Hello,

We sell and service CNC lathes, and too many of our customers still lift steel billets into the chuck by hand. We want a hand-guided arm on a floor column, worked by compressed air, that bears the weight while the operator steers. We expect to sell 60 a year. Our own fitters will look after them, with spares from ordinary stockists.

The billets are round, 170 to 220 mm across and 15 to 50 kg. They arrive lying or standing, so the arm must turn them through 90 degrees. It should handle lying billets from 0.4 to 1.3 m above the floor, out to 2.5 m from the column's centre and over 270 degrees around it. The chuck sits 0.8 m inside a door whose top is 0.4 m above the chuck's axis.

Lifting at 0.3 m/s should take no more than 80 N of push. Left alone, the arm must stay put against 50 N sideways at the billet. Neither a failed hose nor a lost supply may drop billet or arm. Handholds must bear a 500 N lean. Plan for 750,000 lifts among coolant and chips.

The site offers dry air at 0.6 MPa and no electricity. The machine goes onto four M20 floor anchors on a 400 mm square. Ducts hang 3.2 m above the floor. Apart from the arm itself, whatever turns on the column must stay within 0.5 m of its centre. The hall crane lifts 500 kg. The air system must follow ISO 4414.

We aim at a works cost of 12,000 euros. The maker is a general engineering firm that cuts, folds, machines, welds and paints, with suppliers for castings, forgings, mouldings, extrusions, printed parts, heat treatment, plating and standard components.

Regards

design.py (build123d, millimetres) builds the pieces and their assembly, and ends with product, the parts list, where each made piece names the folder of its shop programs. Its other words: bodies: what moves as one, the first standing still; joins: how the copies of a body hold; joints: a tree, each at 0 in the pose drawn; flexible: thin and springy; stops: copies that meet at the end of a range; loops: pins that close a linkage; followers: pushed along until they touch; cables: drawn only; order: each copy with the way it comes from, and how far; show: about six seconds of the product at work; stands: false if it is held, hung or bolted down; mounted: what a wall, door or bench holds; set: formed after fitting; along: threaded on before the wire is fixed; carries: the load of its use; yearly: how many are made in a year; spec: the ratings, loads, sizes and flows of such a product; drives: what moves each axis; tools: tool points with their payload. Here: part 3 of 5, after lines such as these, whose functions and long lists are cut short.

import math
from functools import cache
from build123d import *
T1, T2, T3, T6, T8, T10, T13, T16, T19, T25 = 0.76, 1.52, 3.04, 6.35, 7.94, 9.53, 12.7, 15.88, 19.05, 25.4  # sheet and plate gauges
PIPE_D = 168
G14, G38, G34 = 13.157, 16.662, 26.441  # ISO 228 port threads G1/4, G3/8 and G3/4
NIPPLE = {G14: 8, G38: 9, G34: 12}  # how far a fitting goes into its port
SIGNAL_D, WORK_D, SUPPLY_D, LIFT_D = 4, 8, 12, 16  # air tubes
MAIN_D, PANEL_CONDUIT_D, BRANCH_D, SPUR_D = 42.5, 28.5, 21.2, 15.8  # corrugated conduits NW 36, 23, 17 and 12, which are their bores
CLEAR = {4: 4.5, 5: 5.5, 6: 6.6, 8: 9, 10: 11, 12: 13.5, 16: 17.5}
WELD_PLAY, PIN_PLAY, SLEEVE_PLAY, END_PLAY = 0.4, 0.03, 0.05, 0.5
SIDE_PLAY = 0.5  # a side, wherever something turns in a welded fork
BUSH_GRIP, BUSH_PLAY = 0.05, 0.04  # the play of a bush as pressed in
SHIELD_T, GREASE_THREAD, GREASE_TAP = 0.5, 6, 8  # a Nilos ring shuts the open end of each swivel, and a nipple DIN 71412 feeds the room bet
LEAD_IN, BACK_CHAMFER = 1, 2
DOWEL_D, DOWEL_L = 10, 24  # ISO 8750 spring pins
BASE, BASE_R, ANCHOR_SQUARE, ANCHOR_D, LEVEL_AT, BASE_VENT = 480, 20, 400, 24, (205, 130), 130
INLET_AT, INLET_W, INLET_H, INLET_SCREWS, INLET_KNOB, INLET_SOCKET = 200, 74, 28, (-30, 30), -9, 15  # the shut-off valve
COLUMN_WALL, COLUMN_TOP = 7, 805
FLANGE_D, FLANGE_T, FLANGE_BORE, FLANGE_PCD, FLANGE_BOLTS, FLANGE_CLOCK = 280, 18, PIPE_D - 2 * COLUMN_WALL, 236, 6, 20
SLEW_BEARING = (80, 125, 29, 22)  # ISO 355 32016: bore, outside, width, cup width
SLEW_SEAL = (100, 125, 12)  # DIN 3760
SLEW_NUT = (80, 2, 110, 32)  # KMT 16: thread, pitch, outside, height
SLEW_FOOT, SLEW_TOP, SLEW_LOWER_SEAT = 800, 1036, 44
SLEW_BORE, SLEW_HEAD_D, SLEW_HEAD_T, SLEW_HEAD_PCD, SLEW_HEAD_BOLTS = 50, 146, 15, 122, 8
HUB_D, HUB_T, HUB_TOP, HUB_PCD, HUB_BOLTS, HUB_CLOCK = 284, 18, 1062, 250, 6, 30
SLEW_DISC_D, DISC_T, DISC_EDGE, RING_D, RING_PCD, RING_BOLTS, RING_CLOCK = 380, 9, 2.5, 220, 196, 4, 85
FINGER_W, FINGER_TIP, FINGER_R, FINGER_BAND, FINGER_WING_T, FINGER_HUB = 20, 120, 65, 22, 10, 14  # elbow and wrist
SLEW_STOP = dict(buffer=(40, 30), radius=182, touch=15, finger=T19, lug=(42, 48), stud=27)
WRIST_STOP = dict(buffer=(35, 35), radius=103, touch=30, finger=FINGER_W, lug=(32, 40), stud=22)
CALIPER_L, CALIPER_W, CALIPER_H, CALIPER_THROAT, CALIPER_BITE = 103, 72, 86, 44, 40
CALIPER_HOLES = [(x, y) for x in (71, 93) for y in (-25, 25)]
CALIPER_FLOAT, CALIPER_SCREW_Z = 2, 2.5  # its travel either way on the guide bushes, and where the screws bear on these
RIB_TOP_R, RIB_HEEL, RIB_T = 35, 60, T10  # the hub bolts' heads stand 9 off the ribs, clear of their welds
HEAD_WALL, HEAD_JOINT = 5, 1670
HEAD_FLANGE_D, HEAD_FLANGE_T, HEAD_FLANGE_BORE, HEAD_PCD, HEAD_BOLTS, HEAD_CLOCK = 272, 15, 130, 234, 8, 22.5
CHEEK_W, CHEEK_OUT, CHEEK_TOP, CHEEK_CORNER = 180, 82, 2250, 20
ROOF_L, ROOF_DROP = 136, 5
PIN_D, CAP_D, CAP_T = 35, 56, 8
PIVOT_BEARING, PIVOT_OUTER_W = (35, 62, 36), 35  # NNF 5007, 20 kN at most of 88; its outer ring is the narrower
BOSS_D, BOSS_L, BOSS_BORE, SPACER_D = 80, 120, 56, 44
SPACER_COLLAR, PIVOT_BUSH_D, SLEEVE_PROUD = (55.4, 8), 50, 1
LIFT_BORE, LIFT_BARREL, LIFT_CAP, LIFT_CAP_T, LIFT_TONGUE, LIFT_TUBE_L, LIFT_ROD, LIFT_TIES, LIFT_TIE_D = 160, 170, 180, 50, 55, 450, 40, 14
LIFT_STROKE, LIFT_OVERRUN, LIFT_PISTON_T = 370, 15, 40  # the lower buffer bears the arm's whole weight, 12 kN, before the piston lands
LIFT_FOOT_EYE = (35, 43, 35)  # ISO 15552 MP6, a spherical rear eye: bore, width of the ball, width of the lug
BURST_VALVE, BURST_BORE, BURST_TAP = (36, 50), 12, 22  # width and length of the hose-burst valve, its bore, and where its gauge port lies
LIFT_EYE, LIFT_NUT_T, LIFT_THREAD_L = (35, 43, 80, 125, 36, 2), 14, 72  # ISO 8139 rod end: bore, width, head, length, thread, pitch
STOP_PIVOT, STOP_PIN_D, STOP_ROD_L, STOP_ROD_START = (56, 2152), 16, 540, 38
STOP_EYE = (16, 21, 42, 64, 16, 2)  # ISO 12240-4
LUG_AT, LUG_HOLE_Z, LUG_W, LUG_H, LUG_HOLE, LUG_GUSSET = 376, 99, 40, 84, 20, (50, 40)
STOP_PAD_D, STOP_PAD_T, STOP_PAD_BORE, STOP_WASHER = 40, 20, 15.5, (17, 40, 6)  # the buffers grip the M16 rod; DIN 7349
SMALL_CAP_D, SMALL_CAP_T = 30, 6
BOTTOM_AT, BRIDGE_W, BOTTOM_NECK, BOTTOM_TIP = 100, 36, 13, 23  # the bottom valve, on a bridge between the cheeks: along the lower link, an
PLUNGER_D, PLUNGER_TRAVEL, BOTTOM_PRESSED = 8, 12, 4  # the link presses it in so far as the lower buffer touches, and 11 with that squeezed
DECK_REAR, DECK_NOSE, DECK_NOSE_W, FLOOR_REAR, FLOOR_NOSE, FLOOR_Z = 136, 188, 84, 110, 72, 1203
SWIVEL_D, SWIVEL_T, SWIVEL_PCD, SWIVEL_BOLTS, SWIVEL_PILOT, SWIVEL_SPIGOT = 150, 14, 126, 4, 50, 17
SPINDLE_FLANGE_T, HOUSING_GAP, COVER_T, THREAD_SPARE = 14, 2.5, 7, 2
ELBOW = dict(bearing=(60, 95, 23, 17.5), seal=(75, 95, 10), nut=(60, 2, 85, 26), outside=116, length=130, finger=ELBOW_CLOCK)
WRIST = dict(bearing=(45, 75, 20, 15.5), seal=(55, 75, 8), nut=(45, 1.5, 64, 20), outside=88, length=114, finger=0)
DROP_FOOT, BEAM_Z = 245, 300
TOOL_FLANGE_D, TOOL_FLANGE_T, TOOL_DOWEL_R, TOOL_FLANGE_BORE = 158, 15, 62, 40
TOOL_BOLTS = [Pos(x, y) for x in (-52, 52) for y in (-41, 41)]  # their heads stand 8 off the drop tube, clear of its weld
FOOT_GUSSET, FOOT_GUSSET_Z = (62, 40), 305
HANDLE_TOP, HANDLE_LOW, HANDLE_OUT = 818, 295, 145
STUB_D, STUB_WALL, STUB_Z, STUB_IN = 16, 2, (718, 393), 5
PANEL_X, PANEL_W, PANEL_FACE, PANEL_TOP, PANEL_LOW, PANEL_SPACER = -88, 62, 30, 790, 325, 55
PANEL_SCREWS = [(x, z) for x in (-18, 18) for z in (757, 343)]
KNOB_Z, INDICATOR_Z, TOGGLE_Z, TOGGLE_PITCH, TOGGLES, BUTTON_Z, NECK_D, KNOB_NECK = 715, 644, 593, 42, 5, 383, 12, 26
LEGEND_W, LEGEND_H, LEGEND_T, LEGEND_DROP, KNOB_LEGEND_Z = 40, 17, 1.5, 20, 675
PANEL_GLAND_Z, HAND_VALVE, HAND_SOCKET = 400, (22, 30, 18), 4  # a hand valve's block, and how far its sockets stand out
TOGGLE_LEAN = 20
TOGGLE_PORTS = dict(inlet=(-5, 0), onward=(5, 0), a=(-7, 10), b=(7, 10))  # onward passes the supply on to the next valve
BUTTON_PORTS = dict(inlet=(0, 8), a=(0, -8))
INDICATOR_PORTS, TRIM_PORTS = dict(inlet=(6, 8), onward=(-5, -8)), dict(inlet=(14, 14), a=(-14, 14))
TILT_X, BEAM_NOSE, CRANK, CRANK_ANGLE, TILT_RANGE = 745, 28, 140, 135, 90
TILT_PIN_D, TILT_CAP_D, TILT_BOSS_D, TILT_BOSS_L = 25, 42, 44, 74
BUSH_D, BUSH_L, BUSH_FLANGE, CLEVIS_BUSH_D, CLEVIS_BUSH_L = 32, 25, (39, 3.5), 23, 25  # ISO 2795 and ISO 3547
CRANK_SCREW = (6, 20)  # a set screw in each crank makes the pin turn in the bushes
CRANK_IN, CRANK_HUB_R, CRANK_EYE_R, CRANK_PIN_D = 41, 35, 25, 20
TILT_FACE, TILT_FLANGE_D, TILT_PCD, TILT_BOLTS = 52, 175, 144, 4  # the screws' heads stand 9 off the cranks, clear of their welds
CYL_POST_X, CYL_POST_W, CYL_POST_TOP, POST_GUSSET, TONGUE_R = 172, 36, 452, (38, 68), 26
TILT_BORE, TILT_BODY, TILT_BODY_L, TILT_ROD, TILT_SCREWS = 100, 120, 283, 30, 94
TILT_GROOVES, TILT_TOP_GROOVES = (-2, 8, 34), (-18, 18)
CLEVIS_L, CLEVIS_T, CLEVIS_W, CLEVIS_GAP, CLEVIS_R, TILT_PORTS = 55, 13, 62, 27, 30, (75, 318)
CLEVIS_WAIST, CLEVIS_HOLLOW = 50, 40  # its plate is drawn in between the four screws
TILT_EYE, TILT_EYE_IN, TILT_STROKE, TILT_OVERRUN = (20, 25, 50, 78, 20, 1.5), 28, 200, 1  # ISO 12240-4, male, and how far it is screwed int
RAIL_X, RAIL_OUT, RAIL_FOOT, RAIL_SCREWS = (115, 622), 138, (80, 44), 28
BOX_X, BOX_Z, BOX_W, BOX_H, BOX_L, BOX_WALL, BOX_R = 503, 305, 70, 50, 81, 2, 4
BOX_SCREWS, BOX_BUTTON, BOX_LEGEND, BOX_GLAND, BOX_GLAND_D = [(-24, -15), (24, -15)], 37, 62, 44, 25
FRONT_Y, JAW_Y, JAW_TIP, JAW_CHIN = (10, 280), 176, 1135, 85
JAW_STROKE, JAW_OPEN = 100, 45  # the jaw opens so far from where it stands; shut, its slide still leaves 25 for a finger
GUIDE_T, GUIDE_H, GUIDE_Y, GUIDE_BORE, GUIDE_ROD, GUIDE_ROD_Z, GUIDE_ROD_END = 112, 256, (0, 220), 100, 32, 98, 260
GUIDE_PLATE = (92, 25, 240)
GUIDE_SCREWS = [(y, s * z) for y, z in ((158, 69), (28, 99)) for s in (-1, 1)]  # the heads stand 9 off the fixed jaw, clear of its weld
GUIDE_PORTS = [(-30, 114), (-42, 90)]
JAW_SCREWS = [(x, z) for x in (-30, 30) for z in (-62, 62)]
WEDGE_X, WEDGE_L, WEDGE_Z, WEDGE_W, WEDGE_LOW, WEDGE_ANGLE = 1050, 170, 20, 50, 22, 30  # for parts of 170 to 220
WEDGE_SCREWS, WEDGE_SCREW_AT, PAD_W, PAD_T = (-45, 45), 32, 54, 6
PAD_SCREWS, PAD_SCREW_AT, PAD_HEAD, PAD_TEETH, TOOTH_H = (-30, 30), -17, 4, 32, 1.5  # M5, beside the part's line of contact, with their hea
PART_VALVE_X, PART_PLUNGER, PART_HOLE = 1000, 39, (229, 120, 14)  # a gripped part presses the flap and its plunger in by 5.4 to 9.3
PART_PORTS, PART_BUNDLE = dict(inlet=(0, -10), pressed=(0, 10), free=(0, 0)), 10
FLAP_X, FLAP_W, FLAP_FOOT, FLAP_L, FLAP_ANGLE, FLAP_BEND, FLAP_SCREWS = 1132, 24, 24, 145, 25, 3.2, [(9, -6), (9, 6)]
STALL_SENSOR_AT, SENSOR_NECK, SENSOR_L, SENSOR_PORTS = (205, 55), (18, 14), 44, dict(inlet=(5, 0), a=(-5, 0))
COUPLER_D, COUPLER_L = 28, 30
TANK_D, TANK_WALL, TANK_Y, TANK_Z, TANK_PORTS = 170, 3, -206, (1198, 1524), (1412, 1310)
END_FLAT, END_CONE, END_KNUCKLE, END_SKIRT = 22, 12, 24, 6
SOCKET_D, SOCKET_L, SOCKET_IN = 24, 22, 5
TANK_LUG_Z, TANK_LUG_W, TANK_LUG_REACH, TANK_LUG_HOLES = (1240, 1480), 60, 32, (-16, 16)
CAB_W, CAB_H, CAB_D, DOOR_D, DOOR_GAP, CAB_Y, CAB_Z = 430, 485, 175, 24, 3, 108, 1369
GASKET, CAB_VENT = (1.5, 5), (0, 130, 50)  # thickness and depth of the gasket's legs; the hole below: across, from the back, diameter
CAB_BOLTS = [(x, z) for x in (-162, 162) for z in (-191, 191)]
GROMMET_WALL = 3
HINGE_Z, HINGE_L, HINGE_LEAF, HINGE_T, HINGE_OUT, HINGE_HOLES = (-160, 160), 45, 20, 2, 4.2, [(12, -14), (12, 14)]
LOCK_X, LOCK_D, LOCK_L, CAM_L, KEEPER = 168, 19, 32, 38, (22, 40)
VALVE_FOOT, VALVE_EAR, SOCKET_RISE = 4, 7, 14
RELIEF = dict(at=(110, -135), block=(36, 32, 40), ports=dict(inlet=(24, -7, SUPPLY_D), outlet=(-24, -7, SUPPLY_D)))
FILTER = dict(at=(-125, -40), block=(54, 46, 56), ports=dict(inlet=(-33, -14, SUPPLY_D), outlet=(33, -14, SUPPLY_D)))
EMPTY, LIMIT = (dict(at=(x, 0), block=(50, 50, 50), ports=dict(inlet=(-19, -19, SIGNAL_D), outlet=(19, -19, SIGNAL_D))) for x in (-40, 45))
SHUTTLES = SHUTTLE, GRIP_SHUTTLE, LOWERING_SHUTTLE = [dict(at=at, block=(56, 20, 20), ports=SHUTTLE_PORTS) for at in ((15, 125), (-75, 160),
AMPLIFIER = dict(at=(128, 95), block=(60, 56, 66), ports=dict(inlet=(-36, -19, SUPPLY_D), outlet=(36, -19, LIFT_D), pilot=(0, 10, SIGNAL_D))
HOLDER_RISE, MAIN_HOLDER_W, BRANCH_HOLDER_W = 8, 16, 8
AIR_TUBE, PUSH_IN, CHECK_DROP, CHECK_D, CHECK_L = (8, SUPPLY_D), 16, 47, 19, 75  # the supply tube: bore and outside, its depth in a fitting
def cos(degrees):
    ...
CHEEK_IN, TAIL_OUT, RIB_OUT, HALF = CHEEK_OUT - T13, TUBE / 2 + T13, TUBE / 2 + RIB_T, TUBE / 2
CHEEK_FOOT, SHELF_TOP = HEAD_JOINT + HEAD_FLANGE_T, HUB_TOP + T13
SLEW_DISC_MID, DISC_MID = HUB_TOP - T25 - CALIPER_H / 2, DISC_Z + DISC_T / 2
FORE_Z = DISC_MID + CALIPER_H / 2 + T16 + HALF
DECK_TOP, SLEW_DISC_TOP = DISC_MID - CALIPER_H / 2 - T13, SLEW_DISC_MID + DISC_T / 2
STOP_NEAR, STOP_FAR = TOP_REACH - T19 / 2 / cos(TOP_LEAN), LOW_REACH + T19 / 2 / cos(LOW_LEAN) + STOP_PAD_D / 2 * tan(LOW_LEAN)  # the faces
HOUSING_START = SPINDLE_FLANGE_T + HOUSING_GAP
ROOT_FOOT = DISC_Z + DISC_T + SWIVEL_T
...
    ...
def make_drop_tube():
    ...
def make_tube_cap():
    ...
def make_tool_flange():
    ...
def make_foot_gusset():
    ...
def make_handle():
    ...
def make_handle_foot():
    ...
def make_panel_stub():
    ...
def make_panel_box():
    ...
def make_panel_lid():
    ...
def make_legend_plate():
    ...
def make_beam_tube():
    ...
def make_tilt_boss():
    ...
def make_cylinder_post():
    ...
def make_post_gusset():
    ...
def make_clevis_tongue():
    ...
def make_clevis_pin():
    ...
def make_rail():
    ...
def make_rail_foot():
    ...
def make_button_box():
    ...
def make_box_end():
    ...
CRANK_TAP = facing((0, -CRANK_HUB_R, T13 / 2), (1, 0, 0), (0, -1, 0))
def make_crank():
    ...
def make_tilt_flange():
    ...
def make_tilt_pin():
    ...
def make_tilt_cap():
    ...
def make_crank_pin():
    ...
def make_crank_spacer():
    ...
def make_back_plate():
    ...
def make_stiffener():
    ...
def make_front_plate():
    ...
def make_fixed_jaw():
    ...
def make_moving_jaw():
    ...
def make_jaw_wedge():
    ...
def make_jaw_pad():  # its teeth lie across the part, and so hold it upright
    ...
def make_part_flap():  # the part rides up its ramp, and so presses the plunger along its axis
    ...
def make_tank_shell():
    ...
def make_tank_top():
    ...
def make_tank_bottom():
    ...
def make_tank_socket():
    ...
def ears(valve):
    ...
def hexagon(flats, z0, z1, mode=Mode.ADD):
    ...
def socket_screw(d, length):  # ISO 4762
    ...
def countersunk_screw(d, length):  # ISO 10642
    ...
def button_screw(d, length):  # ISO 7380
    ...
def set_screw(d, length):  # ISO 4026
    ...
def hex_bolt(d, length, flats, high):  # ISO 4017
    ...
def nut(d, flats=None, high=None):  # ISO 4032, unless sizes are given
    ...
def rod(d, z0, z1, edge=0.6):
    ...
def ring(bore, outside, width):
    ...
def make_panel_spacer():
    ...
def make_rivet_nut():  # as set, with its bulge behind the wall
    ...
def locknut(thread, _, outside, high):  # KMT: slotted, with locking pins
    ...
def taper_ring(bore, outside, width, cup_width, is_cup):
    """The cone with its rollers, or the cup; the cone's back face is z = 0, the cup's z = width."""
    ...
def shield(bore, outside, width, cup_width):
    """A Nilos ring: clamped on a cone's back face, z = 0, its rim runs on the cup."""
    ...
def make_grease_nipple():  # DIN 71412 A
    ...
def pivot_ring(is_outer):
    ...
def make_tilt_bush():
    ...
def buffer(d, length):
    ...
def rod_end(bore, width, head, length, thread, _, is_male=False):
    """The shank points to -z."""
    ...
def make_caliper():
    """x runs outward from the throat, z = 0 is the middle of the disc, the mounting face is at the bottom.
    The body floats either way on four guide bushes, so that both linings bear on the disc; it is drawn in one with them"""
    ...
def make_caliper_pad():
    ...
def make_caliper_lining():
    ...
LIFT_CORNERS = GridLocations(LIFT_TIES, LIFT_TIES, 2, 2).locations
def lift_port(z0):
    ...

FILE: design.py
def lift_cap(z0):
    with Locations(up(z0)):
        Box(LIFT_CAP, LIFT_CAP, LIFT_CAP_T, align=UP)
    with Locations(*(Rot(0, 0, 45 + 90 * k) * Pos(LIFT_CAP * cos(45), 0, z0) for k in range(4))):
        Box(20, 40, LIFT_CAP_T, align=UP, mode=Mode.SUBTRACT)
    with Locations(*LIFT_CORNERS):
        bores((LIFT_TIE_D, z0, z0 + LIFT_CAP_T))
    ports(G34, [lift_port(z0)])


def make_lift_rear_cap():  # the ball of its eye is drawn in one with it
    bore, ball, lug = LIFT_FOOT_EYE
    with BuildPart() as p:
        lift_cap(LIFT_TONGUE)
        extrude(SIDE * belt((0, 0, 44), (50, LIFT_TONGUE, 0), (-50, LIFT_TONGUE, 0)), lug / 2, both=True)
        with Locations(SIDE):
            rounds((bore + 8, -ball / 2, ball / 2))
            Hole(bore / 2)
    return p.part


def make_lift_front_cap():
    with BuildPart() as p:
        lift_cap(LIFT_FRONT)
        rounds((65, LIFT_FRONT + LIFT_CAP_T, LIFT_FRONT + LIFT_CAP_T + 28))
        bores((LIFT_ROD + 0.1, LIFT_FRONT, LIFT_SPAN))
    return p.part


def make_lift_tie_rod():
    with BuildPart() as p:
        rounds((LIFT_TIE_D, LIFT_TONGUE, LIFT_FRONT + LIFT_CAP_T))
        hexagon(22, LIFT_FRONT + LIFT_CAP_T, LIFT_FRONT + LIFT_CAP_T + 13)
    return p.part


LIFT_SHOULDER, TILT_ROD_TIP = LIFT_SPAN - LIFT_EYE[3] - LIFT_NUT_T - THREAD_SPARE, TILT_SPAN - TILT_EYE[3] + TILT_EYE_IN


def make_lift_piston():
    shoulder, face = LIFT_SHOULDER, LIFT_FRONT - LIFT_OVERRUN
    with BuildPart() as p:
        rounds((60, face - LIFT_TUBE_L + LIFT_STROKE, face), (LIFT_BORE - 0.1, face - LIFT_PISTON_T, face), (LIFT_ROD, face, shoulder), (LIFT_EYE[4], shoulder, shoulder + LIFT_THREAD_L))
    return p.part


TILT_CORNERS = GridLocations(TILT_SCREWS, TILT_SCREWS, 2, 2).locations
TILT_INLETS = [facing((0, -TILT_BODY / 2, z), (1, 0, 0), (0, -1, 0)) for z in TILT_PORTS]


def make_tilt_cylinder():
    front = CLEVIS_L + TILT_BODY_L
    with BuildPart() as p:
        with Locations(up(CLEVIS_L)):
            Box(TILT_BODY, TILT_BODY, TILT_BODY_L, align=UP)
        fillet(p.edges().filter_by(Axis.Z), 6)
        with Locations(*(Rot(0, 0, turn) * Pos(x, TILT_BODY / 2, CLEVIS_L) for turn, grooves in ((0, TILT_GROOVES), (90, TILT_TOP_GROOVES)) for x in grooves)):
            Box(4, 6, TILT_BODY_L, align=UP, mode=Mode.SUBTRACT)  # switch grooves
        bores((TILT_BORE, CLEVIS_L + 18, front - 30), (TILT_ROD + 0.1, front - 30, front))
        wall_holes(12, 20, [at * up(CLEVIS_L) * FLIP for at in TILT_CORNERS])
        ports(G38, TILT_INLETS)
    return p.part


def make_tilt_piston():
    back, face = CLEVIS_L + 18 + TILT_OVERRUN, CLEVIS_L + TILT_BODY_L - 30 - TILT_STROKE + TILT_OVERRUN
    with BuildPart() as p:
        rounds((TILT_BORE - 0.1, back, face), (TILT_ROD, face, TILT_ROD_TIP))
        wall_holes(TILT_EYE[4], TILT_EYE_IN + 6, [up(TILT_ROD_TIP)])
    return p.part


def make_tilt_clevis():
    root, lobe = CLEVIS_L - CLEVIS_T, (TILT_BODY - TILT_SCREWS) / 2
    wheels = zip(circle_of(2 * (CLEVIS_WAIST + CLEVIS_HOLLOW), 4), circle_of(TILT_SCREWS / cos(45), 4, 45))
    with BuildPart() as p:
        extrude(up(root) * belt(*((at.position.X, at.position.Y, r) for pair in wheels for at, r in zip(pair, (-CLEVIS_HOLLOW, lobe)))), CLEVIS_T)
        extrude(SIDE * belt((0, 0, CLEVIS_R), (CLEVIS_R + 8, root, 0), (-CLEVIS_R - 8, root, 0)), CLEVIS_W / 2, both=True)
        with Locations(up(root)):
            Box(TILT_BODY, CLEVIS_GAP, TILT_BODY, align=DOWN, mode=Mode.SUBTRACT)
        holes(CRANK_PIN_D, [SIDE])
        holes(CLEAR[12], TILT_CORNERS)
    return p.part


GUIDE_TAPS = [facing((side * GUIDE_T / 2, y, z), (0, 1, 0), (side, 0, 0)) for side in (-1, 1) for y, z in GUIDE_SCREWS]
GUIDE_INLETS = [facing((x, GUIDE_Y[1], z), (1, 0, 0), (0, 1, 0)) for x, z in GUIDE_PORTS]
JAW_TAPS = [facing((x, MOVING_Y, z), (1, 0, 0), (0, -1, 0)) for x, z in JAW_SCREWS]


def make_clamp_cylinder():
    y0, y1 = GUIDE_Y
    with BuildPart() as p:
        with Locations((0, y0, 0)):
            Box(GUIDE_T, y1 - y0, GUIDE_H, align=(Align.CENTER, Align.MIN, Align.CENTER))
        chamfer(p.edges().filter_by(Axis.Y), 3)
        with Locations(Rot(-90, 0, 0)):
            bores((30.1, y0, y0 + 50), (GUIDE_BORE, y0 + 50, y1 - 50), (GUIDE_BORE + 4, y1 - 4, y1), (GUIDE_BORE - 14, y1 - 9, y1))
            holes(GUIDE_ROD + 0.1, [(0, -GUIDE_ROD_Z), (0, GUIDE_ROD_Z)])
        wall_holes(12, 22, GUIDE_TAPS)
        ports(G38, GUIDE_INLETS)
        ports(G14, SPARE_PORTS)
    return p.part


def make_clamp_slide():
    piston = GUIDE_Y[0] + 51 + JAW_OPEN
    with BuildPart() as p:
        with Locations((0, MOVING_Y, 0)):
            Box(*GUIDE_PLATE, align=(Align.CENTER, Align.MIN, Align.CENTER))
        with Locations(Rot(-90, 0, 0)):
            rounds((30, MOVING_Y, piston), (GUIDE_BORE - 0.1, piston, GUIDE_Y[1] - 51 - JAW_STROKE + JAW_OPEN))
            with Locations((0, -GUIDE_ROD_Z), (0, GUIDE_ROD_Z)):
                rounds((GUIDE_ROD, MOVING_Y, GUIDE_ROD_END))
                bores((14, GUIDE_ROD_END - 20, GUIDE_ROD_END))
        wall_holes(12, 22, JAW_TAPS)
    return p.part


# ---- Bought: valves and fittings
ELBOW_MOUTH, CHECK_SOCKET, PILOT_SOCKET = (24, 0, 16), (11, 38, SIGNAL_D), (14, 48, SIGNAL_D)
SUPPLY_MOUTH = PORTS[1] * Pos(*ELBOW_MOUTH) * Rot(0, 90, 0)


def elbow_fitting(thread, tube, crown=None):
    """A push-in elbow. crown: diameter, top and bore of a pilot socket."""
    reach, _, high = ELBOW_MOUTH
    collar = min(6, high - tube / 2 - 3)
    with BuildPart() as p:
        rounds((thread, -NIPPLE[thread], 0), (max(tube + 5, thread - 2), collar, high + tube / 2 + 3))
        hexagon(round(thread + 3), 0, collar)
        if crown:
            rounds((crown[0], high, crown[1]))
            bores((crown[2], crown[1] - 12, crown[1]))
        with Locations(up(high) * Rot(0, 90, 0)):
            rounds((tube + 4, 0, reach))
            bores((0.7 * tube, 0, reach), (tube, reach - PUSH_IN, reach))
        bores((0.7 * tube + 0.5, -NIPPLE[thread], high + 0.35 * tube + 0.5))
    return p.part


def make_burst_valve():
    width, length = BURST_VALVE
    with BuildPart() as p:
        Box(width, width, length, align=UP)
        chamfer(p.edges().filter_by(Axis.Z), 3)
        rounds((G34, -NIPPLE[G34], 0))
        bores((BURST_BORE, -NIPPLE[G34], length))
        ports(G34, [up(length)])
        ports(G14, [GAUGE_PORT])
        wall_holes(3, width / 2, [GAUGE_PORT])
    return p.part


def make_pressure_valve():
    """It reads the pressure in the port that it is screwed into, and passes or vents a signal"""
    neck, neck_l = SENSOR_NECK
    with BuildPart() as p:
        rounds((G14, -NIPPLE[G14], 0), (neck, 0, neck_l))
        hexagon(21, neck_l, SENSOR_L)
        with Locations(*SENSOR_PORTS.values()):
            rounds((SIGNAL_D + 3, SENSOR_L, SENSOR_L + HAND_SOCKET))
            bores((SIGNAL_D, SENSOR_L + HAND_SOCKET - 12, SENSOR_L + HAND_SOCKET))
    return p.part


def make_check_valve():
    with BuildPart() as p:
        rounds((CHECK_D, 0, CHECK_L))
        chamfer(p.edges().filter_by(GeomType.CIRCLE), LEAD_IN)
        bores((AIR_TUBE[0], 0, CHECK_L), (AIR_TUBE[1], 0, PUSH_IN), (AIR_TUBE[1], CHECK_L - PUSH_IN, CHECK_L))
    return p.part


def plug_in(thread, body_d, length):
    """A silencer or a drain cock."""
    with BuildPart() as p:
        rounds((thread, -NIPPLE[thread], 0), (body_d, 6, length))
        hexagon(round(thread + 3), 0, 6)
        chamfer(rims(p, (body_d, length)), 2)
    return p.part


def grommet(d, wall, hole=None):
    hole = hole or d + 2 * GROMMET_WALL
    with BuildPart() as p:
        rounds((hole + 5, 0, 3), (hole, -wall, 0), (hole + min(2, hole / 10), -wall - 2, -wall))
        Hole(d / 2 + 0.2)
    return p.part


def holder(d, width):
    """A snap-in conduit holder; the conduit runs along x."""
    centre = HOLDER_RISE + d / 2
    with BuildPart() as p:
        Box(16, max(16, 0.6 * d), HOLDER_RISE + 2, align=UP)
        with Locations(up(centre) * Rot(0, 90, 0)):
            rounds((d + 4.4, -width / 2, width / 2))
            Hole(d / 2 + 0.2)
        with Locations(up(centre)):
            Box(16, 0.6 * d, d, align=UP, mode=Mode.SUBTRACT)
        bores((CLEAR[5], 0, 4), (10.5, 4, centre))
    return p.part


def hand_block(sockets, width=HAND_VALVE[0], height=HAND_VALVE[1]):
    """A valve's block behind the wall that carries it, whose inner face is z = 0, with push-in sockets on its back."""
    mouth = -HAND_VALVE[2] - HAND_SOCKET
    Box(width, height, HAND_VALVE[2], align=DOWN)
    with Locations(*sockets.values()):
        rounds((SIGNAL_D + 3, mouth, 0))
        bores((SIGNAL_D, mouth, mouth + 12))


LEVER = up(10) * Rot(TOGGLE_LEAN, 0, 0)


def make_toggle_valve():
    with BuildPart() as p:
        hand_block(TOGGLE_PORTS)
        rounds((NECK_D, 0, 11))
        with Locations(LEVER):
            Cone(2, 3.5, 28, align=UP)
        fillet(p.edges().sort_by(Axis.Z)[-1], 2)
    return p.part


def plunger_valve(sockets, neck, tip):
    """A button, the indicator or the part valve."""
    with BuildPart() as p:
        hand_block(sockets)
        rounds((NECK_D, 0, neck), (10, neck, tip))
        fillet(rims(p, (10, tip)), 3)
    return p.part


def make_bottom_valve():
    with BuildPart() as p:
        hand_block(BUTTON_PORTS)
        rounds((NECK_D, 0, BOTTOM_NECK))
        bores((PLUNGER_D + 0.1, BOTTOM_PRESSED - PLUNGER_TRAVEL, BOTTOM_NECK))
    return p.part


def make_bottom_plunger():
    with BuildPart() as p:
        rounds((PLUNGER_D, 0, BOTTOM_TIP))
        fillet(rims(p, (PLUNGER_D, BOTTOM_TIP)), 3)
    return p.part


def make_trim_regulator():
    with BuildPart() as p:
        hand_block(TRIM_PORTS, 40, 40)
        rounds((KNOB_NECK, 0, 14), (23, 14, 34))
        chamfer(rims(p, (23, 34)), 2)
    return p.part


def valve_body(valve):
    """A valve's block with its push-in sockets, on a foot that two M4 screws hold to the valve plate."""
    width, height, depth = valve["block"]
    Box(width, height, depth, align=UP)
    with Locations((0, height / 2 - VALVE_EAR)):
        Box(width + 4 * VALVE_EAR, 2 * VALVE_EAR, VALVE_FOOT, align=UP)
    holes(CLEAR[4], ears(valve))
    for x, y, d in valve["ports"].values():
        with Locations((x, y, depth)):
            rounds((d + 5, -18, SOCKET_RISE))
            bores((d, 0, SOCKET_RISE))


def plain_valve(valve):
    with BuildPart() as p:
        valve_body(valve)
    return p.part


def make_precision_regulator():
    with BuildPart() as p:
        valve_body(EMPTY)
        rounds((42, 50, 70))
        with Locations(up(25) * Rot(-90, 0, 0)):
            rounds((46, 25, 65), (10, 65, 72), (32, 72, 90))
    return p.part


def make_amplifier():
    with BuildPart() as p:
        valve_body(AMPLIFIER)
        with Locations(up(33) * Rot(-90, 0, 0)):
            rounds((58, 28, 48), (30, 48, 58), (24, -48, -28))
    return p.part


def make_filter_regulator():
    with BuildPart() as p:
        valve_body(FILTER)
        rounds((40, 56, 76))
        with Locations(up(28) * Rot(-90, 0, 0)):
            rounds((48, -95, -23), (12, -108, -95), (44, 23, 45), (36, 45, 68))
    return p.part


def set_valve(valve):
    """A valve with a knob that sets its pressure"""
    depth = valve["block"][2]
    with BuildPart() as p:
        valve_body(valve)
        with Locations(up(depth / 2) * SIDE):
            rounds((depth - 10, 0, valve["block"][1] / 2 + 22))
    return p.part


def make_relief_valve():
    with BuildPart() as p:
        valve_body(RELIEF)
        rounds((30, 40, 60))
        with Locations(up(20) * SIDE):
            rounds((20, 16, 45), (8, 45, 55))
    return p.part


def make_shut_off_valve():
    with BuildPart() as p:
        Box(INLET_W, INLET_H, INLET_H, align=UP)
        with Locations((INLET_KNOB, 0, INLET_H)):
            rounds((26, 0, 14))
            Box(8, 34, 30, align=UP)
        with Locations(Pos(INLET_KNOB, 0, INLET_H + 23) * FRONT):
            bores((7, -4, 4))  # for a padlock
        with Locations(Pos(INLET_KNOB, 0, INLET_H / 2) * SIDE):
            rounds((16, INLET_H / 2, 22), (10, 22, 42), (18, -40, -INLET_H / 2))  # coupling plug DN 7.2 for the site's air; the exhaust's silencer
            bores((7.2, 0, 42))
        with Locations((INLET_SOCKET, 0)):
            rounds((SUPPLY_D + 6, INLET_H, INLET_H + SOCKET_RISE))
            bores((SUPPLY_D, INLET_H / 2 - 4, INLET_H + SOCKET_RISE))
        holes(CLEAR[6], [(x, 0) for x in INLET_SCREWS])
    return p.part


def make_door_gasket():
    """An edge seal on the cabinet's rim, z = 0, as the door squeezes it; it is cut away round the hinges and the keeper."""
    leg, deep = GASKET
    high, inner = deep + DOOR_GAP, 2 * (T2 + leg)
    with BuildPart() as p:
        with Locations(up(-deep)):
            Box(CAB_W + 2 * leg, CAB_H + 2 * leg, high, align=UP)
            Box(CAB_W - inner, CAB_H - inner, high, align=UP, mode=Mode.SUBTRACT)
        with BuildSketch(Plane.XY.offset(-deep)) as rim:
            Rectangle(CAB_W, CAB_H)
            Rectangle(CAB_W - 2 * T2, CAB_H - 2 * T2, mode=Mode.SUBTRACT)
        extrude(rim.sketch, deep, mode=Mode.SUBTRACT)
        with Locations(*((-CAB_W / 2, y, -deep) for y in HINGE_Z)):
            Box(2 * leg, HINGE_L + 2, high, align=(Align.MAX, Align.CENTER, Align.MIN), mode=Mode.SUBTRACT)
        with Locations((CAB_W / 2 - T2, 0, -deep)):
            Box(2 * leg, KEEPER[1] + 2, deep, align=(Align.MAX, Align.CENTER, Align.MIN), mode=Mode.SUBTRACT)
    return p.part


def hinge_leaf(side):
    """side 1: the leaf on the cabinet, with the pin and the outer knuckles; -1: the leaf on the door. The pin lies along y."""
    third, lengthwise = HINGE_L / 6, up(HINGE_OUT) * SIDE
    with BuildPart() as p:
        with Locations((side * HINGE_LEAF / 2, 0)):
            Box(HINGE_LEAF, HINGE_L, HINGE_T, align=UP)
        with Locations(lengthwise):
            if side > 0:
                bores((8.6, -third - 0.1, third + 0.1))
                rounds((8, -HINGE_L / 2, -third - 0.1), (8, third + 0.1, HINGE_L / 2), (4, -third - 0.1, third + 0.1))
            else:
                bores((8.6, -HINGE_L / 2, -third), (8.6, third, HINGE_L / 2))
                rounds((8, -third, third))
                Hole(2.05)
        holes(CLEAR[4], [(side * u, v) for u, v in HINGE_HOLES])
    return p.part


def make_lock_body():
    with BuildPart() as p:
        rounds((26, -4, 0), (LOCK_D, 0, LOCK_L))
        bores((14.1, -4, 8), (12.1, 8, LOCK_L))
    return p.part


def make_lock_plug():
    with BuildPart() as p:
        rounds((14, -3, 7.9), (12, 7.9, LOCK_L + 0.1))
        with Locations(up(-3)):
            Box(10, 2, 4, align=UP, mode=Mode.SUBTRACT)
        with Locations(up(LOCK_L + 0.1)):
            Box(8, 8, 2.8, align=UP)
        bores((6, LOCK_L - 8, LOCK_L + 3))
    return p.part


def make_lock_cam():
    with BuildPart() as p:
        extrude(belt((0, 0, 9), (CAM_L - 6, 0, 6)), 3)
        Box(8.05, 8.05, 3, align=UP, mode=Mode.SUBTRACT)
    return p.part


if __name__ == "__main__":
    base_gusset, column_flange, head_flange, shelf_rib, cheek = make_base_gusset(), make_column_flange(), make_head_flange(), make_shelf_rib(), make_cheek()
    tank_lug, tank_ear, tank_socket, cabinet_saddle, cabinet_strap = make_tank_lug(), make_tank_ear(), make_tank_socket(), make_cabinet_saddle(), make_cabinet_strap()
    link_tube, link_boss, tail_plate, elbow_plate, pivot_pin = make_link_tube(), make_link_boss(), make_tail_plate(), make_elbow_plate(), make_pivot_pin()
    inner_spacer, outer_spacer, tail_spacer, stop_spacer, crank_spacer = make_inner_spacer(), make_outer_spacer(), make_tail_spacer(), make_stop_spacer(), make_crank_spacer()
    pivot_cap, small_cap, tilt_cap, pivot_bush, stop_finger, root_strap = make_pivot_cap(), make_small_cap(), make_tilt_cap(), make_pivot_bush(), make_stop_finger(), make_root_strap()
    slew_buffer, swivel_buffer, grease_nipple, caliper_lining = buffer(*SLEW_STOP["buffer"]), buffer(*WRIST_STOP["buffer"]), make_grease_nipple(), make_caliper_lining()
    pressure_valve, shuttle, coupler = make_pressure_valve(), plain_valve(SHUTTLE), sleeve(COUPLER_D, BRANCH_D + 0.4, COUPLER_L, 1.5)
    swivel_disc, swivel_flange, tool_flange, tube_cap, foot_gusset = make_swivel_disc(), make_swivel_flange(), make_tool_flange(), make_tube_cap(), make_foot_gusset()
    handle_foot, rail_foot, panel_stub, panel_spacer, legend_plate = make_handle_foot(), make_rail_foot(), make_panel_stub(), make_panel_spacer(), make_legend_plate()
    tilt_bush, crank, jaw_wedge, jaw_pad, caliper, caliper_pad = make_tilt_bush(), make_crank(), make_jaw_wedge(), make_jaw_pad(), make_caliper(), make_caliper_pad()
    tie_rod, regulator, toggle, button, rivet_nut = make_lift_tie_rod(), make_precision_regulator(), make_toggle_valve(), plunger_valve(BUTTON_PORTS, 11, 21), make_rivet_nut()

    brake_elbow, throttle_elbow, spring_pin = elbow_fitting(G14, SIGNAL_D), elbow_fitting(G38, WORK_D, CHECK_SOCKET), sleeve(DOWEL_D, 6.5, DOWEL_L, 0.7)
    main_holder, branch_holder, fixed_leaf, door_leaf = holder(MAIN_D, MAIN_HOLDER_W), holder(BRANCH_D, BRANCH_HOLDER_W), hinge_leaf(1), hinge_leaf(-1)
    signal_grommet = grommet(SIGNAL_D, T2)
    slew_rings, elbow_rings, wrist_rings = ([taper_ring(*sizes, is_cup) for is_cup in (False, True)] for sizes in (SLEW_BEARING, ELBOW["bearing"], WRIST["bearing"]))
    inner_ring, outer_ring = pivot_ring(False), pivot_ring(True)

    slew, ring_screws = up(HUB_TOP) * FLIP, [at * up(SLEW_DISC_TOP) for at in circle_of(RING_PCD, RING_BOLTS, RING_CLOCK)]
    column_joint, head_joint, tool_joint = Rot(0, 0, FLANGE_CLOCK) * up(COLUMN_TOP), up(HEAD_JOINT), BEAM * Pos(HALF + TOOL_FLANGE_T, 0, 0) * FRONT
    levellers = [Rot(0, 0, 90 * k) * Pos(*LEVEL_AT) for k in range(4)]
    slew_seats = [slew * up(SLEW_LAND), slew * up(SLEW_CONE_AT) * FLIP]
    elbow_seats = [ELBOW_SPINDLE * up(stations(ELBOW)[0]), ELBOW_SPINDLE * up(stations(ELBOW)[1]) * FLIP]
    wrist_seats = [WRIST_SPINDLE * up(stations(WRIST)[0]), WRIST_SPINDLE * up(stations(WRIST)[1]) * FLIP]
    pivot_seats = [at * end for at in PIVOTS for end in ends(BOSS_L / 2 - PIVOT_BEARING[2])]
    pivot_ends = [at * end * up(proud) for at in PIVOTS for end, proud in zip(ends(CHEEK_OUT), (SLEEVE_PROUD, 0))]
    pivot_ends += [at * end for at, half in zip(CYLINDER_PINS, (RIB_OUT, TAIL_OUT)) for end in ends(half)]
    small_ends = [STOP_AXIS * end for end in ends(CHEEK_OUT)] + [CRANK_AXIS * end for end in ends(CRANK_IN + T13)]
    clevis_ends, tilt_ends = [CLEVIS_AXIS * end for end in ends(CLEVIS_W / 2)], [TILT_AXIS * end for end in ends(CRANK_IN + T13 + SIDE_PLAY)]
    stop_faces = [STOP_ROD * up(STOP_NEAR) * FLIP, STOP_ROD * up(STOP_FAR)]
    tank_bolts = [Pos(x, -PIPE_D / 2 - TANK_GAP / 2, z) for z in TANK_LUG_Z for x in TANK_LUG_HOLES]
    hinge_screws = [at * Pos(side * u, v, HINGE_T) for side in (1, -1) for at in HINGES for u, v in HINGE_HOLES]
    lock = DOOR * Pos(LOCK_X, 0, 0)

    assembly = Compound(children=[
        WORLD * make_base_plate(),  # Base plate-1
        *[at * Pos(0, T6 / 2, T16) * SIDE * base_gusset for at in circle_of(PIPE_D, 4, 45)],  # Base gusset
        up(T16) * make_column_pipe(),  # Column pipe-1
        *[column_joint * at * up(-FLANGE_T) * column_flange for at in (WORLD, FLIP)],  # Column flange
        *[at * up(40) * hex_bolt(16, 40, 24, 10) for at in levellers],  # Levelling screw
        *[at * up(T16) * nut(16) for at in levellers],  # Levelling nut
        INLET * make_shut_off_valve(),  # Shut-off valve-1
        *[INLET * Pos(x, 0, INLET_H) * socket_screw(6, 40) for x in INLET_SCREWS],  # Inlet screw
        *[column_joint * at * up(FLANGE_T) * socket_screw(16, 55) for at in circle_of(FLANGE_PCD, FLANGE_BOLTS)],  # Column bolt
        *[column_joint * at * up(-FLANGE_T) * FLIP * nut(16) for at in circle_of(FLANGE_PCD, FLANGE_BOLTS)],  # Column nut
        HOUSINGS[0] * make_slew_housing(),  # Slew housing-1
        up(SLEW_DISC_MID - DISC_T / 2 - T10) * make_disc_ring(),  # Disc ring-1
        up(SLEW_DISC_MID - DISC_T / 2) * make_slew_disc(),  # Slew disc-1
        *[at * socket_screw(8, 30) for at in ring_screws[2:]],  # Disc screw
        *[at * up(T13) * socket_screw(8, 45) for at in ring_screws[:2]],  # Finger bolt
        *[at * up(SLEW_DISC_MID - DISC_T / 2 - T10) * FLIP * nut(8) for at in circle_of(RING_PCD, RING_BOLTS, RING_CLOCK)],  # Disc nut
        BLADE * make_finger_foot(),  # Finger foot-1
        BLADE * Pos(0, T19 / 2, T13) * SIDE * make_slew_finger(),  # Slew finger-1
        *[at * slew_rings[0] for at in slew_seats],  # Slew cone
        *[at * slew_rings[1] for at in slew_seats],  # Slew cup
        up(SLEW_TOP) * FLIP * ring(*SLEW_SEAL),  # Slew seal-1
        slew_seats[1] * shield(*SLEW_BEARING),  # Slew shield-1
        *[at * point * grease_nipple for at, point in zip(HOUSINGS, GREASE_POINTS)],  # Grease nipple
        slew * make_slew_spindle(),  # Slew spindle-1
        slew * up(SLEW_NUT_AT) * locknut(*SLEW_NUT),  # Slew locknut-1
        up(HUB_TOP - HUB_T) * make_hub_plate(),  # Hub plate-1
        *[at * up(HUB_TOP + SLEW_HEAD_T) * socket_screw(12, 30) for at in circle_of(SLEW_HEAD_PCD, SLEW_HEAD_BOLTS)],  # Spindle screw
        up(HUB_TOP) * make_shelf(),  # Shelf-1
        *[up(SHELF_TOP) * at * shelf_rib for at in sides(HALF, RIB_T)],  # Shelf rib
        CALIPERS[0] * up(-CALIPER_H / 2 - T25) * make_slew_brake_seat(),  # Slew brake seat-1
        LUGS[0] * make_slew_lug(),  # Slew lug-1
        *[at * slew_buffer for at in BUFFERS[:2]],  # Slew buffer
        *[at * up(SHELF_TOP) * socket_screw(12, 45) for at in circle_of(HUB_PCD, HUB_BOLTS, HUB_CLOCK)],  # Hub bolt
        *[at * up(HUB_TOP - HUB_T) * FLIP * nut(12) for at in circle_of(HUB_PCD, HUB_BOLTS, HUB_CLOCK)],  # Hub nut
        up(SHELF_TOP) * make_head_tube(),  # Head tube-1
        *[head_joint * at * up(-HEAD_FLANGE_T) * head_flange for at in (WORLD, FLIP)],  # Head flange
        *[head_joint * at * up(-DOWEL_L / 2) * spring_pin for at in circle_of(HEAD_PCD, 2, 90)],  # Dowel
        *[head_joint * at * up(HEAD_FLANGE_T) * socket_screw(12, 45) for at in circle_of(HEAD_PCD, HEAD_BOLTS, HEAD_CLOCK)],  # Head bolt
        *[head_joint * at * up(-HEAD_FLANGE_T) * FLIP * nut(12) for at in circle_of(HEAD_PCD, HEAD_BOLTS, HEAD_CLOCK)],  # Head nut
        *[up(CHEEK_FOOT) * at * cheek for at in sides(CHEEK_IN, T13)],  # Cheek
        up(CHEEK_TOP - ROOF_DROP - T10) * make_head_roof(),  # Head roof-1
        BOTTOM_VALVE * make_valve_bridge(),  # Valve bridge-1
        BOTTOM_VALVE * make_bottom_valve(),  # Bottom valve-1
        BOTTOM_VALVE * make_bottom_plunger(),  # Bottom plunger-1
        *[Rot(0, 0, 180) * up(z - T6) * tank_lug for z in TANK_LUG_Z],  # Tank lug
        *[up(CAB_Z + z - T8 / 2) * cabinet_saddle for x, z in CAB_BOLTS if x > 0],  # Cabinet saddle
        *[Pos(0, CAB_Y, CAB_Z + z) * SIDE * cabinet_strap for x, z in CAB_BOLTS if x > 0],  # Cabinet strap
        *[at * caliper for at in CALIPERS],  # Caliper
        *[at * caliper_pad for at in CALIPERS],  # Caliper pad
        *[at * caliper_lining for at in CALIPERS],  # Caliper lining
        *[at * Pos(x, y, CALIPER_SCREW_Z) * socket_screw(8, 55) for at in CALIPERS for x, y in CALIPER_HOLES],  # Caliper screw
        *[at * brake_elbow for at in PORTS[3:6]],  # Brake elbow

        *[at * SIDE * link_tube for at in (UPPER, LOWER)],  # Link tube
        *[at * SIDE * link_boss for at in PIVOTS],  # Link boss
        *[UPPER * at * tail_plate for at in sides(HALF, T13)],  # Tail plate
        UPPER * Pos(LUG_AT - T19 / 2, 0, HALF) * FRONT * make_stop_lug(),  # Stop lug-1
        UPPER * Pos(LUG_AT + T19 / 2, T8 / 2, HALF) * SIDE * make_lug_gusset(),  # Lug gusset-1
        *[at * inner_ring for at in pivot_seats],  # Pivot inner ring
        *[at * outer_ring for at in pivot_seats],  # Pivot outer ring
        *[at * SIDE * up(PIVOT_BEARING[2] - BOSS_L / 2) * inner_spacer for at in PIVOTS],  # Inner spacer
        *[at * ends(BOSS_L / 2)[0] * outer_spacer for at in PIVOTS],  # Outer spacer
        *[at * ends(BOSS_L / 2)[1] * pivot_bush for at in PIVOTS],  # Pivot bush
        *[at * SIDE * pivot_pin for at in PIVOTS],  # Pivot pin
        CYLINDER_PINS[0] * SIDE * make_shelf_pin(),  # Shelf pin-1
        CYLINDER_PINS[1] * SIDE * make_cylinder_pin(),  # Cylinder pin-1
        *[at * pivot_cap for at in pivot_ends],  # Pivot cap
        *[at * up(CAP_T) * countersunk_screw(10, 25) for at in pivot_ends],  # Pivot screw
        *[at * end * tail_spacer for at in CYLINDER_PINS[::-1] for end in ends(LIFT_EYE[1] / 2 + SIDE_PLAY)],  # Tail spacer
        LIFT * make_lift_rear_cap(),  # Lift rear cap-1
        LIFT * up(LIFT_TONGUE + LIFT_CAP_T) * ring(LIFT_BORE, LIFT_BARREL, LIFT_TUBE_L),  # Lift barrel-1
        LIFT * make_lift_front_cap(),  # Lift front cap-1
        *[LIFT * at * tie_rod for at in LIFT_CORNERS],  # Lift tie rod
        LIFT * make_lift_piston(),  # Lift piston-1
        LIFT * up(LIFT_SHOULDER + THREAD_SPARE) * nut(LIFT_EYE[4], 55, LIFT_NUT_T),  # Lift rod nut-1
        LIFT * up(LIFT_SPAN) * rod_end(*LIFT_EYE),  # Lift rod end-1
        LIFT * lift_port(LIFT_TONGUE) * plug_in(G34, 28, 46),  # Silencer-1
        LIFT_PORT * make_burst_valve(),  # Burst valve-1
        LOAD_SENSOR * pressure_valve,  # Load sensor-1
        PORTS[2] * elbow_fitting(G34, LIFT_D, PILOT_SOCKET),  # Blocking valve-1
        STOP_AXIS * SIDE * make_stop_pin(),  # Stop pin-1
        *[STOP_AXIS * at * stop_spacer for at in ends(STOP_EYE[1] / 2 + SIDE_PLAY)],  # Stop spacer
        *[at * small_cap for at in small_ends],  # Small cap
        *[at * small_cap for at in clevis_ends],  # Clevis cap
        *[at * up(SMALL_CAP_T) * countersunk_screw(6, 16) for at in small_ends + clevis_ends],  # Cap screw
        STOP_ROD * FLIP * rod_end(*STOP_EYE),  # Stop rod end-1
        STOP_ROD * up(STOP_ROD_START) * FLIP * rod(16, -STOP_ROD_L, 0),  # Stop rod-1
        STOP_ROD * up(STOP_EYE[3]) * nut(16),  # Stop nut-1
        *[at * up(STOP_PAD_T + STOP_WASHER[2] + 14.8 * k) * nut(16) for at in stop_faces for k in range(2)],  # Stop nut
        *[at * up(STOP_PAD_T) * ring(*STOP_WASHER) for at in stop_faces],  # Stop washer
        stop_faces[0] * make_top_buffer(),  # Top buffer-1
        stop_faces[1] * make_stop_buffer(),  # Stop buffer-1

        *[KNEE * at * elbow_plate for at in sides(CHEEK_IN, T13)],  # Elbow plate
        ELBOW_AXIS * up(DECK_TOP - T10) * make_elbow_deck(),  # Elbow deck-1
        CALIPERS[1] * up(-CALIPER_H / 2 - T13) * make_elbow_brake_seat(),  # Elbow brake seat-1
        LUGS[1] * make_elbow_lug(),  # Elbow lug-1
        *[at * swivel_buffer for at in BUFFERS[2:]],  # Swivel buffer
        ELBOW_AXIS * up(FLOOR_Z) * make_elbow_floor(),  # Elbow floor-1
        HOUSINGS[1] * make_elbow_housing(),  # Elbow housing-1
        ELBOW_SPINDLE * up(HOUSING_START) * ring(*ELBOW["seal"]),  # Elbow seal-1
        *[at * elbow_rings[0] for at in elbow_seats],  # Elbow cone
        *[at * elbow_rings[1] for at in elbow_seats],  # Elbow cup
        ELBOW_SPINDLE * make_elbow_spindle(),  # Elbow spindle-1
        elbow_seats[1] * shield(*ELBOW["bearing"]),  # Elbow shield-1
        ELBOW_SPINDLE * up(stations(ELBOW)[1] + SHIELD_T) * make_elbow_cover(),  # Elbow cover-1
        ELBOW_SPINDLE * up(stations(ELBOW)[2]) * locknut(*ELBOW["nut"]),  # Elbow locknut-1
        *[at * stop_finger for at in FINGERS],  # Stop finger
        *[at * hole * up(FINGER_WING_T) * countersunk_screw(8, 20) for at in FINGERS for hole in FINGER_SCREWS],  # Finger screw
        *[at * swivel_disc for at in DISCS],  # Swivel disc
        *[at * up(-DISC_T - SWIVEL_T) * swivel_flange for at in (ELBOW_SPINDLE, WRIST_SPINDLE)],  # Swivel flange
        *[at * hole * up(-DISC_T - SWIVEL_T) * FLIP * socket_screw(12, 35) for at in (ELBOW_SPINDLE, WRIST_SPINDLE) for hole in circle_of(SWIVEL_PCD, SWIVEL_BOLTS)],  # Swivel screw
        FORE * up(ROOT_FOOT) * make_forearm_root(),  # Forearm root-1
        FORE * up(ROOT_FOOT + ROOT_L) * make_root_cap(),  # Root cap-1
        FORE * up(FORE_Z) * make_forearm_tube(),  # Forearm tube-1
        *[FORE * up(FORE_Z + z) * root_strap for z in (HALF, -HALF - T6)],  # Root strap
        CALIPERS[2] * up(-CALIPER_H / 2 - T16) * make_wrist_brake_seat(),  # Wrist brake seat-1
        LUGS[2] * make_wrist_lug(),  # Wrist lug-1
        HOUSINGS[2] * make_wrist_housing(),  # Wrist housing-1
        WRIST_SPINDLE * up(HOUSING_START) * ring(*WRIST["seal"]),  # Wrist seal-1
        *[at * wrist_rings[0] for at in wrist_seats],  # Wrist cone
        *[at * wrist_rings[1] for at in wrist_seats],  # Wrist cup
        WRIST_SPINDLE * make_wrist_spindle(),  # Wrist spindle-1
        wrist_seats[1] * shield(*WRIST["bearing"]),  # Wrist shield-1
        WRIST_SPINDLE * up(stations(WRIST)[1] + SHIELD_T) * make_wrist_cover(),  # Wrist cover-1
        WRIST_SPINDLE * up(stations(WRIST)[2]) * locknut(*WRIST["nut"]),  # Wrist locknut-1

        TOOL * up(DROP_TOP) * Rot(0, 90, 0) * make_drop_tube(),  # Drop tube-1
        TOOL * up(DROP_FOOT - T3) * tube_cap,  # Tube cap-1
        TILT_AXIS * Pos(BEAM_NOSE, 0, 0) * FRONT * tube_cap,  # Tube cap-2
        *[tool_joint * at * up(-TOOL_FLANGE_T) * tool_flange for at in (WORLD, FLIP)],  # Tool flange
        *[tool_joint * at * up(-DOWEL_L / 2) * spring_pin for at in circle_of(2 * TOOL_DOWEL_R, 2, 90)],  # Dowel
        *[BLADE * at * up(-(DOWEL_L + DISC_T) / 2) * spring_pin for at in BLADE_DOWELS],  # Dowel
        *[at * hole * up(FINGER_WING_T - DOWEL_L) * spring_pin for at in FINGERS for hole in FINGER_DOWELS],  # Dowel
        *[tool_joint * at * up(-TOOL_FLANGE_T) * FLIP * socket_screw(12, 45) for at in TOOL_BOLTS],  # Tool bolt
        *[tool_joint * at * up(TOOL_FLANGE_T) * nut(12) for at in TOOL_BOLTS],  # Tool nut
        *[TOOL * facing((HALF, side * HALF, FOOT_GUSSET_Z + (side > 0) * T8), (-1, 0, 0), (0, 0, -side)) * foot_gusset for side in (1, -1)],  # Foot gusset
        TOOL * facing((-HALF - T8, 0, HANDLE_LOW), (-1, 0, 0), (0, 1, 0)) * make_handle(),  # Handle-1
        *[at * handle_foot for at in HANDLE_FEET],  # Handle foot
        *[at * rivet_nut for at in FOOT_NUTS],  # Rivet nut
        *[at * up(T8) * socket_screw(8, 25) for at in FOOT_NUTS],  # Foot screw
        *[TOOL * facing((PANEL_X - PANEL_W / 2, 0, z), (0, 1, 0), (-1, 0, 0)) * panel_stub for z in STUB_Z],  # Panel stub
        PANEL * make_panel_box(),  # Panel box-1
        PANEL * up(PANEL_D) * make_panel_lid(),  # Panel lid-1
        *[PANEL * Pos(x, z - PANEL_Z, T2) * panel_spacer for x, z in PANEL_SCREWS],  # Panel spacer
        *[on_panel(z, x) * button_screw(4, 8) for x, z in PANEL_SCREWS],  # Panel screw
        *[PANEL * Pos(x, z - PANEL_Z, PANEL_D + T2) * button_screw(4, 8) for x, z in PANEL_SCREWS],  # Panel screw
        TRIM * make_trim_regulator(),  # Trim regulator-1
        on_panel(KNOB_Z) * sleeve(40, KNOB_NECK, 9, 1.5),  # Regulator bezel-1
        *[at * toggle for at in (LOAD_TOGGLE, LOCK_TOGGLE)],  # Toggle valve
        *[at * toggle for at in (GRIP_LEVER, TILT_LEVER, BRAKE_LEVER)],  # Lever valve
        INDICATOR * plunger_valve(INDICATOR_PORTS, 11, 15),  # Indicator-1
        STOP_BUTTON * button,  # Stop button-1
        BEAM_BUTTON * button,  # Button valve-1
        *[at * nut(NECK_D, 18, 6) for at in NECKS],  # Valve nut
        *[on_panel(z) * legend_plate for z in (KNOB_LEGEND_Z, *(z - LEGEND_DROP for z in (INDICATOR_Z, *TOGGLES_Z, BUTTON_Z)))],  # Legend plate
        BOX_TOP * Pos(0, -BOX_LEGEND, 0) * legend_plate,  # Legend plate

        BEAM * SIDE * make_beam_tube(),  # Beam tube-1
        TILT_AXIS * SIDE * up(-TILT_BOSS_L / 2) * make_tilt_boss(),  # Tilt boss-1
        *[TILT_AXIS * at * tilt_bush for at in ends(TILT_BOSS_L / 2)],  # Tilt bush
        BEAM * Pos(CYL_POST_X, 0, HALF) * FRONT * make_cylinder_post(),  # Cylinder post-1
        BEAM * Pos(0, T13 / 2, HALF) * SIDE * make_post_gusset(),  # Post gusset-1
        CLEVIS_AXIS * SIDE * up(-T25 / 2) * make_clevis_tongue(),  # Clevis tongue-1
        CLEVIS_AXIS * SIDE * up(-CLEVIS_BUSH_L / 2) * sleeve(CLEVIS_BUSH_D + BUSH_GRIP, CRANK_PIN_D + BUSH_PLAY, CLEVIS_BUSH_L, 0.4),  # Clevis bush-1
        CLEVIS_AXIS * SIDE * make_clevis_pin(),  # Clevis pin-1
        BEAM * facing((RAIL_X[1], HALF + T8, 0), (0, 1, 0), (0, 0, 1)) * make_rail(),  # Rail-1
        *[at * rail_foot for at in RAIL_FEET],  # Rail foot
        BUTTON_BOX * make_button_box(),  # Button box-1
        BUTTON_BOX * up(BOX_L) * make_box_end(),  # Box end-1
        *[BUTTON_BOX * Pos(x, y, BOX_L + T3) * socket_screw(5, 90) for x, y in BOX_SCREWS],  # Box screw
        TILT * make_tilt_cylinder(),  # Tilt cylinder-1
        TILT * make_tilt_piston(),  # Tilt piston-1
        TILT * make_tilt_clevis(),  # Tilt clevis-1
        *[TILT * at * up(CLEVIS_L - CLEVIS_T) * FLIP * socket_screw(12, 30) for at in TILT_CORNERS],  # Clevis screw
        TILT * up(TILT_ROD_TIP) * nut(TILT_EYE[4], 30, 10),  # Tilt rod nut-1
        TILT * up(TILT_SPAN) * rod_end(*TILT_EYE, is_male=True),  # Tilt rod end-1
        *[at * throttle_elbow for at in PORTS[6:]],  # Throttle elbow
        *[TILT_AXIS * at * crank for at in sides(CRANK_IN, T13)],  # Crank
        TILT_AXIS * Pos(TILT_FACE, 0, 0) * FRONT * make_tilt_flange(),  # Tilt flange-1
        TILT_AXIS * SIDE * make_tilt_pin(),  # Tilt pin-1
        *[TILT_AXIS * at * CRANK_TAP * up((TILT_PIN_D - PIN_PLAY) / 2 + CRANK_SCREW[1] - CRANK_HUB_R) * set_screw(*CRANK_SCREW) for at in sides(CRANK_IN, T13)],  # Crank screw
        *[at * tilt_cap for at in tilt_ends],  # Tilt cap
        *[at * up(SMALL_CAP_T) * countersunk_screw(8, 20) for at in tilt_ends],  # Tilt screw
        CRANK_AXIS * SIDE * make_crank_pin(),  # Crank pin-1
        *[CRANK_AXIS * at * crank_spacer for at in ends(TILT_EYE[1] / 2 + SIDE_PLAY)],  # Crank spacer

        BEAM * Pos(BACK_X, 0, 0) * FRONT * make_back_plate(),  # Back plate-1
        BEAM * Pos(BACK_X - T6, 0, 0) * FRONT * make_stiffener(),  # Stiffener-1
        *[TILT_AXIS * Pos(TILT_FACE, 0, 0) * FRONT * at * FLIP * socket_screw(12, 25) for at in circle_of(TILT_PCD, TILT_BOLTS)],  # Clamp screw
        GUIDE * make_clamp_cylinder(),  # Clamp cylinder-1
        GUIDE * make_clamp_slide(),  # Clamp slide-1
        BEAM * Pos(FRONT_X, 0, 0) * FRONT * make_front_plate(),  # Front plate-1
        *[GUIDE * at * up(T13 if k < 4 else T10) * socket_screw(12, 30) for k, at in enumerate(GUIDE_TAPS)],  # Guide screw
        BEAM * Pos(0, JAW_Y + T10, 0) * SIDE * make_fixed_jaw(),  # Fixed jaw-1
        BEAM * Pos(0, MOVING_Y, 0) * SIDE * make_moving_jaw(),  # Moving jaw-1

        *[GUIDE * at * up(T10) * socket_screw(12, 30) for at in JAW_TAPS],  # Jaw screw
        *[at * jaw_wedge for at in WEDGES],  # Jaw wedge
        *[at * PAD_SEAT * jaw_pad for at in WEDGES],  # Jaw pad
        *[at * PAD_SEAT * hole * up(PAD_HEAD) * countersunk_screw(5, 16) for at in WEDGES for hole in PAD_HOLES],  # Pad screw
        *[at * Pos(x, WEDGE_Z + WEDGE_SCREW_AT, -T10) * FLIP * socket_screw(8, 25) for at in WEDGES for x in WEDGE_SCREWS],  # Wedge screw
        PART_VALVE * plunger_valve(PART_PORTS, 17, T10 + PART_PLUNGER),  # Part valve-1
        FLAP * make_part_flap(),  # Part flap-1
        *[FLAP * Pos(x, y, T1) * button_screw(4, 8) for x, y in FLAP_SCREWS],  # Flap screw
        GRIP_SENSOR * pressure_valve,  # Grip sensor-1
        STALL_SENSOR * pressure_valve,  # Stall sensor-1
        *[at * up(-COUPLER_L / 2) * coupler for at in COUPLERS],  # Hose coupler
        PART_GROMMET * grommet(PART_BUNDLE, T10, PART_HOLE[2]),  # Clamp grommet-1

        TANK * up(TANK_Z[0]) * make_tank_shell(),  # Tank shell-1
        TANK * up(TANK_Z[1] + END_SKIRT + END_RISE) * FLIP * make_tank_top(),  # Tank top-1
        TANK * up(TANK_Z[0] - END_SKIRT - END_RISE) * make_tank_bottom(),  # Tank bottom-1
        *[at * tank_socket for at in SOCKETS],  # Tank socket
        *[TANK * up(z) * tank_ear for z in TANK_LUG_Z],  # Tank ear
        *[at * up(T6) * socket_screw(8, 20) for at in tank_bolts],  # Tank bolt
        *[at * up(-T6) * FLIP * nut(8) for at in tank_bolts],  # Tank nut
        SOCKETS[3] * up(SOCKET_L) * plug_in(G38, 16, 20),  # Drain cock-1
        TAP_PORT * elbow_fitting(G38, SIGNAL_D),  # Monitor elbow-1
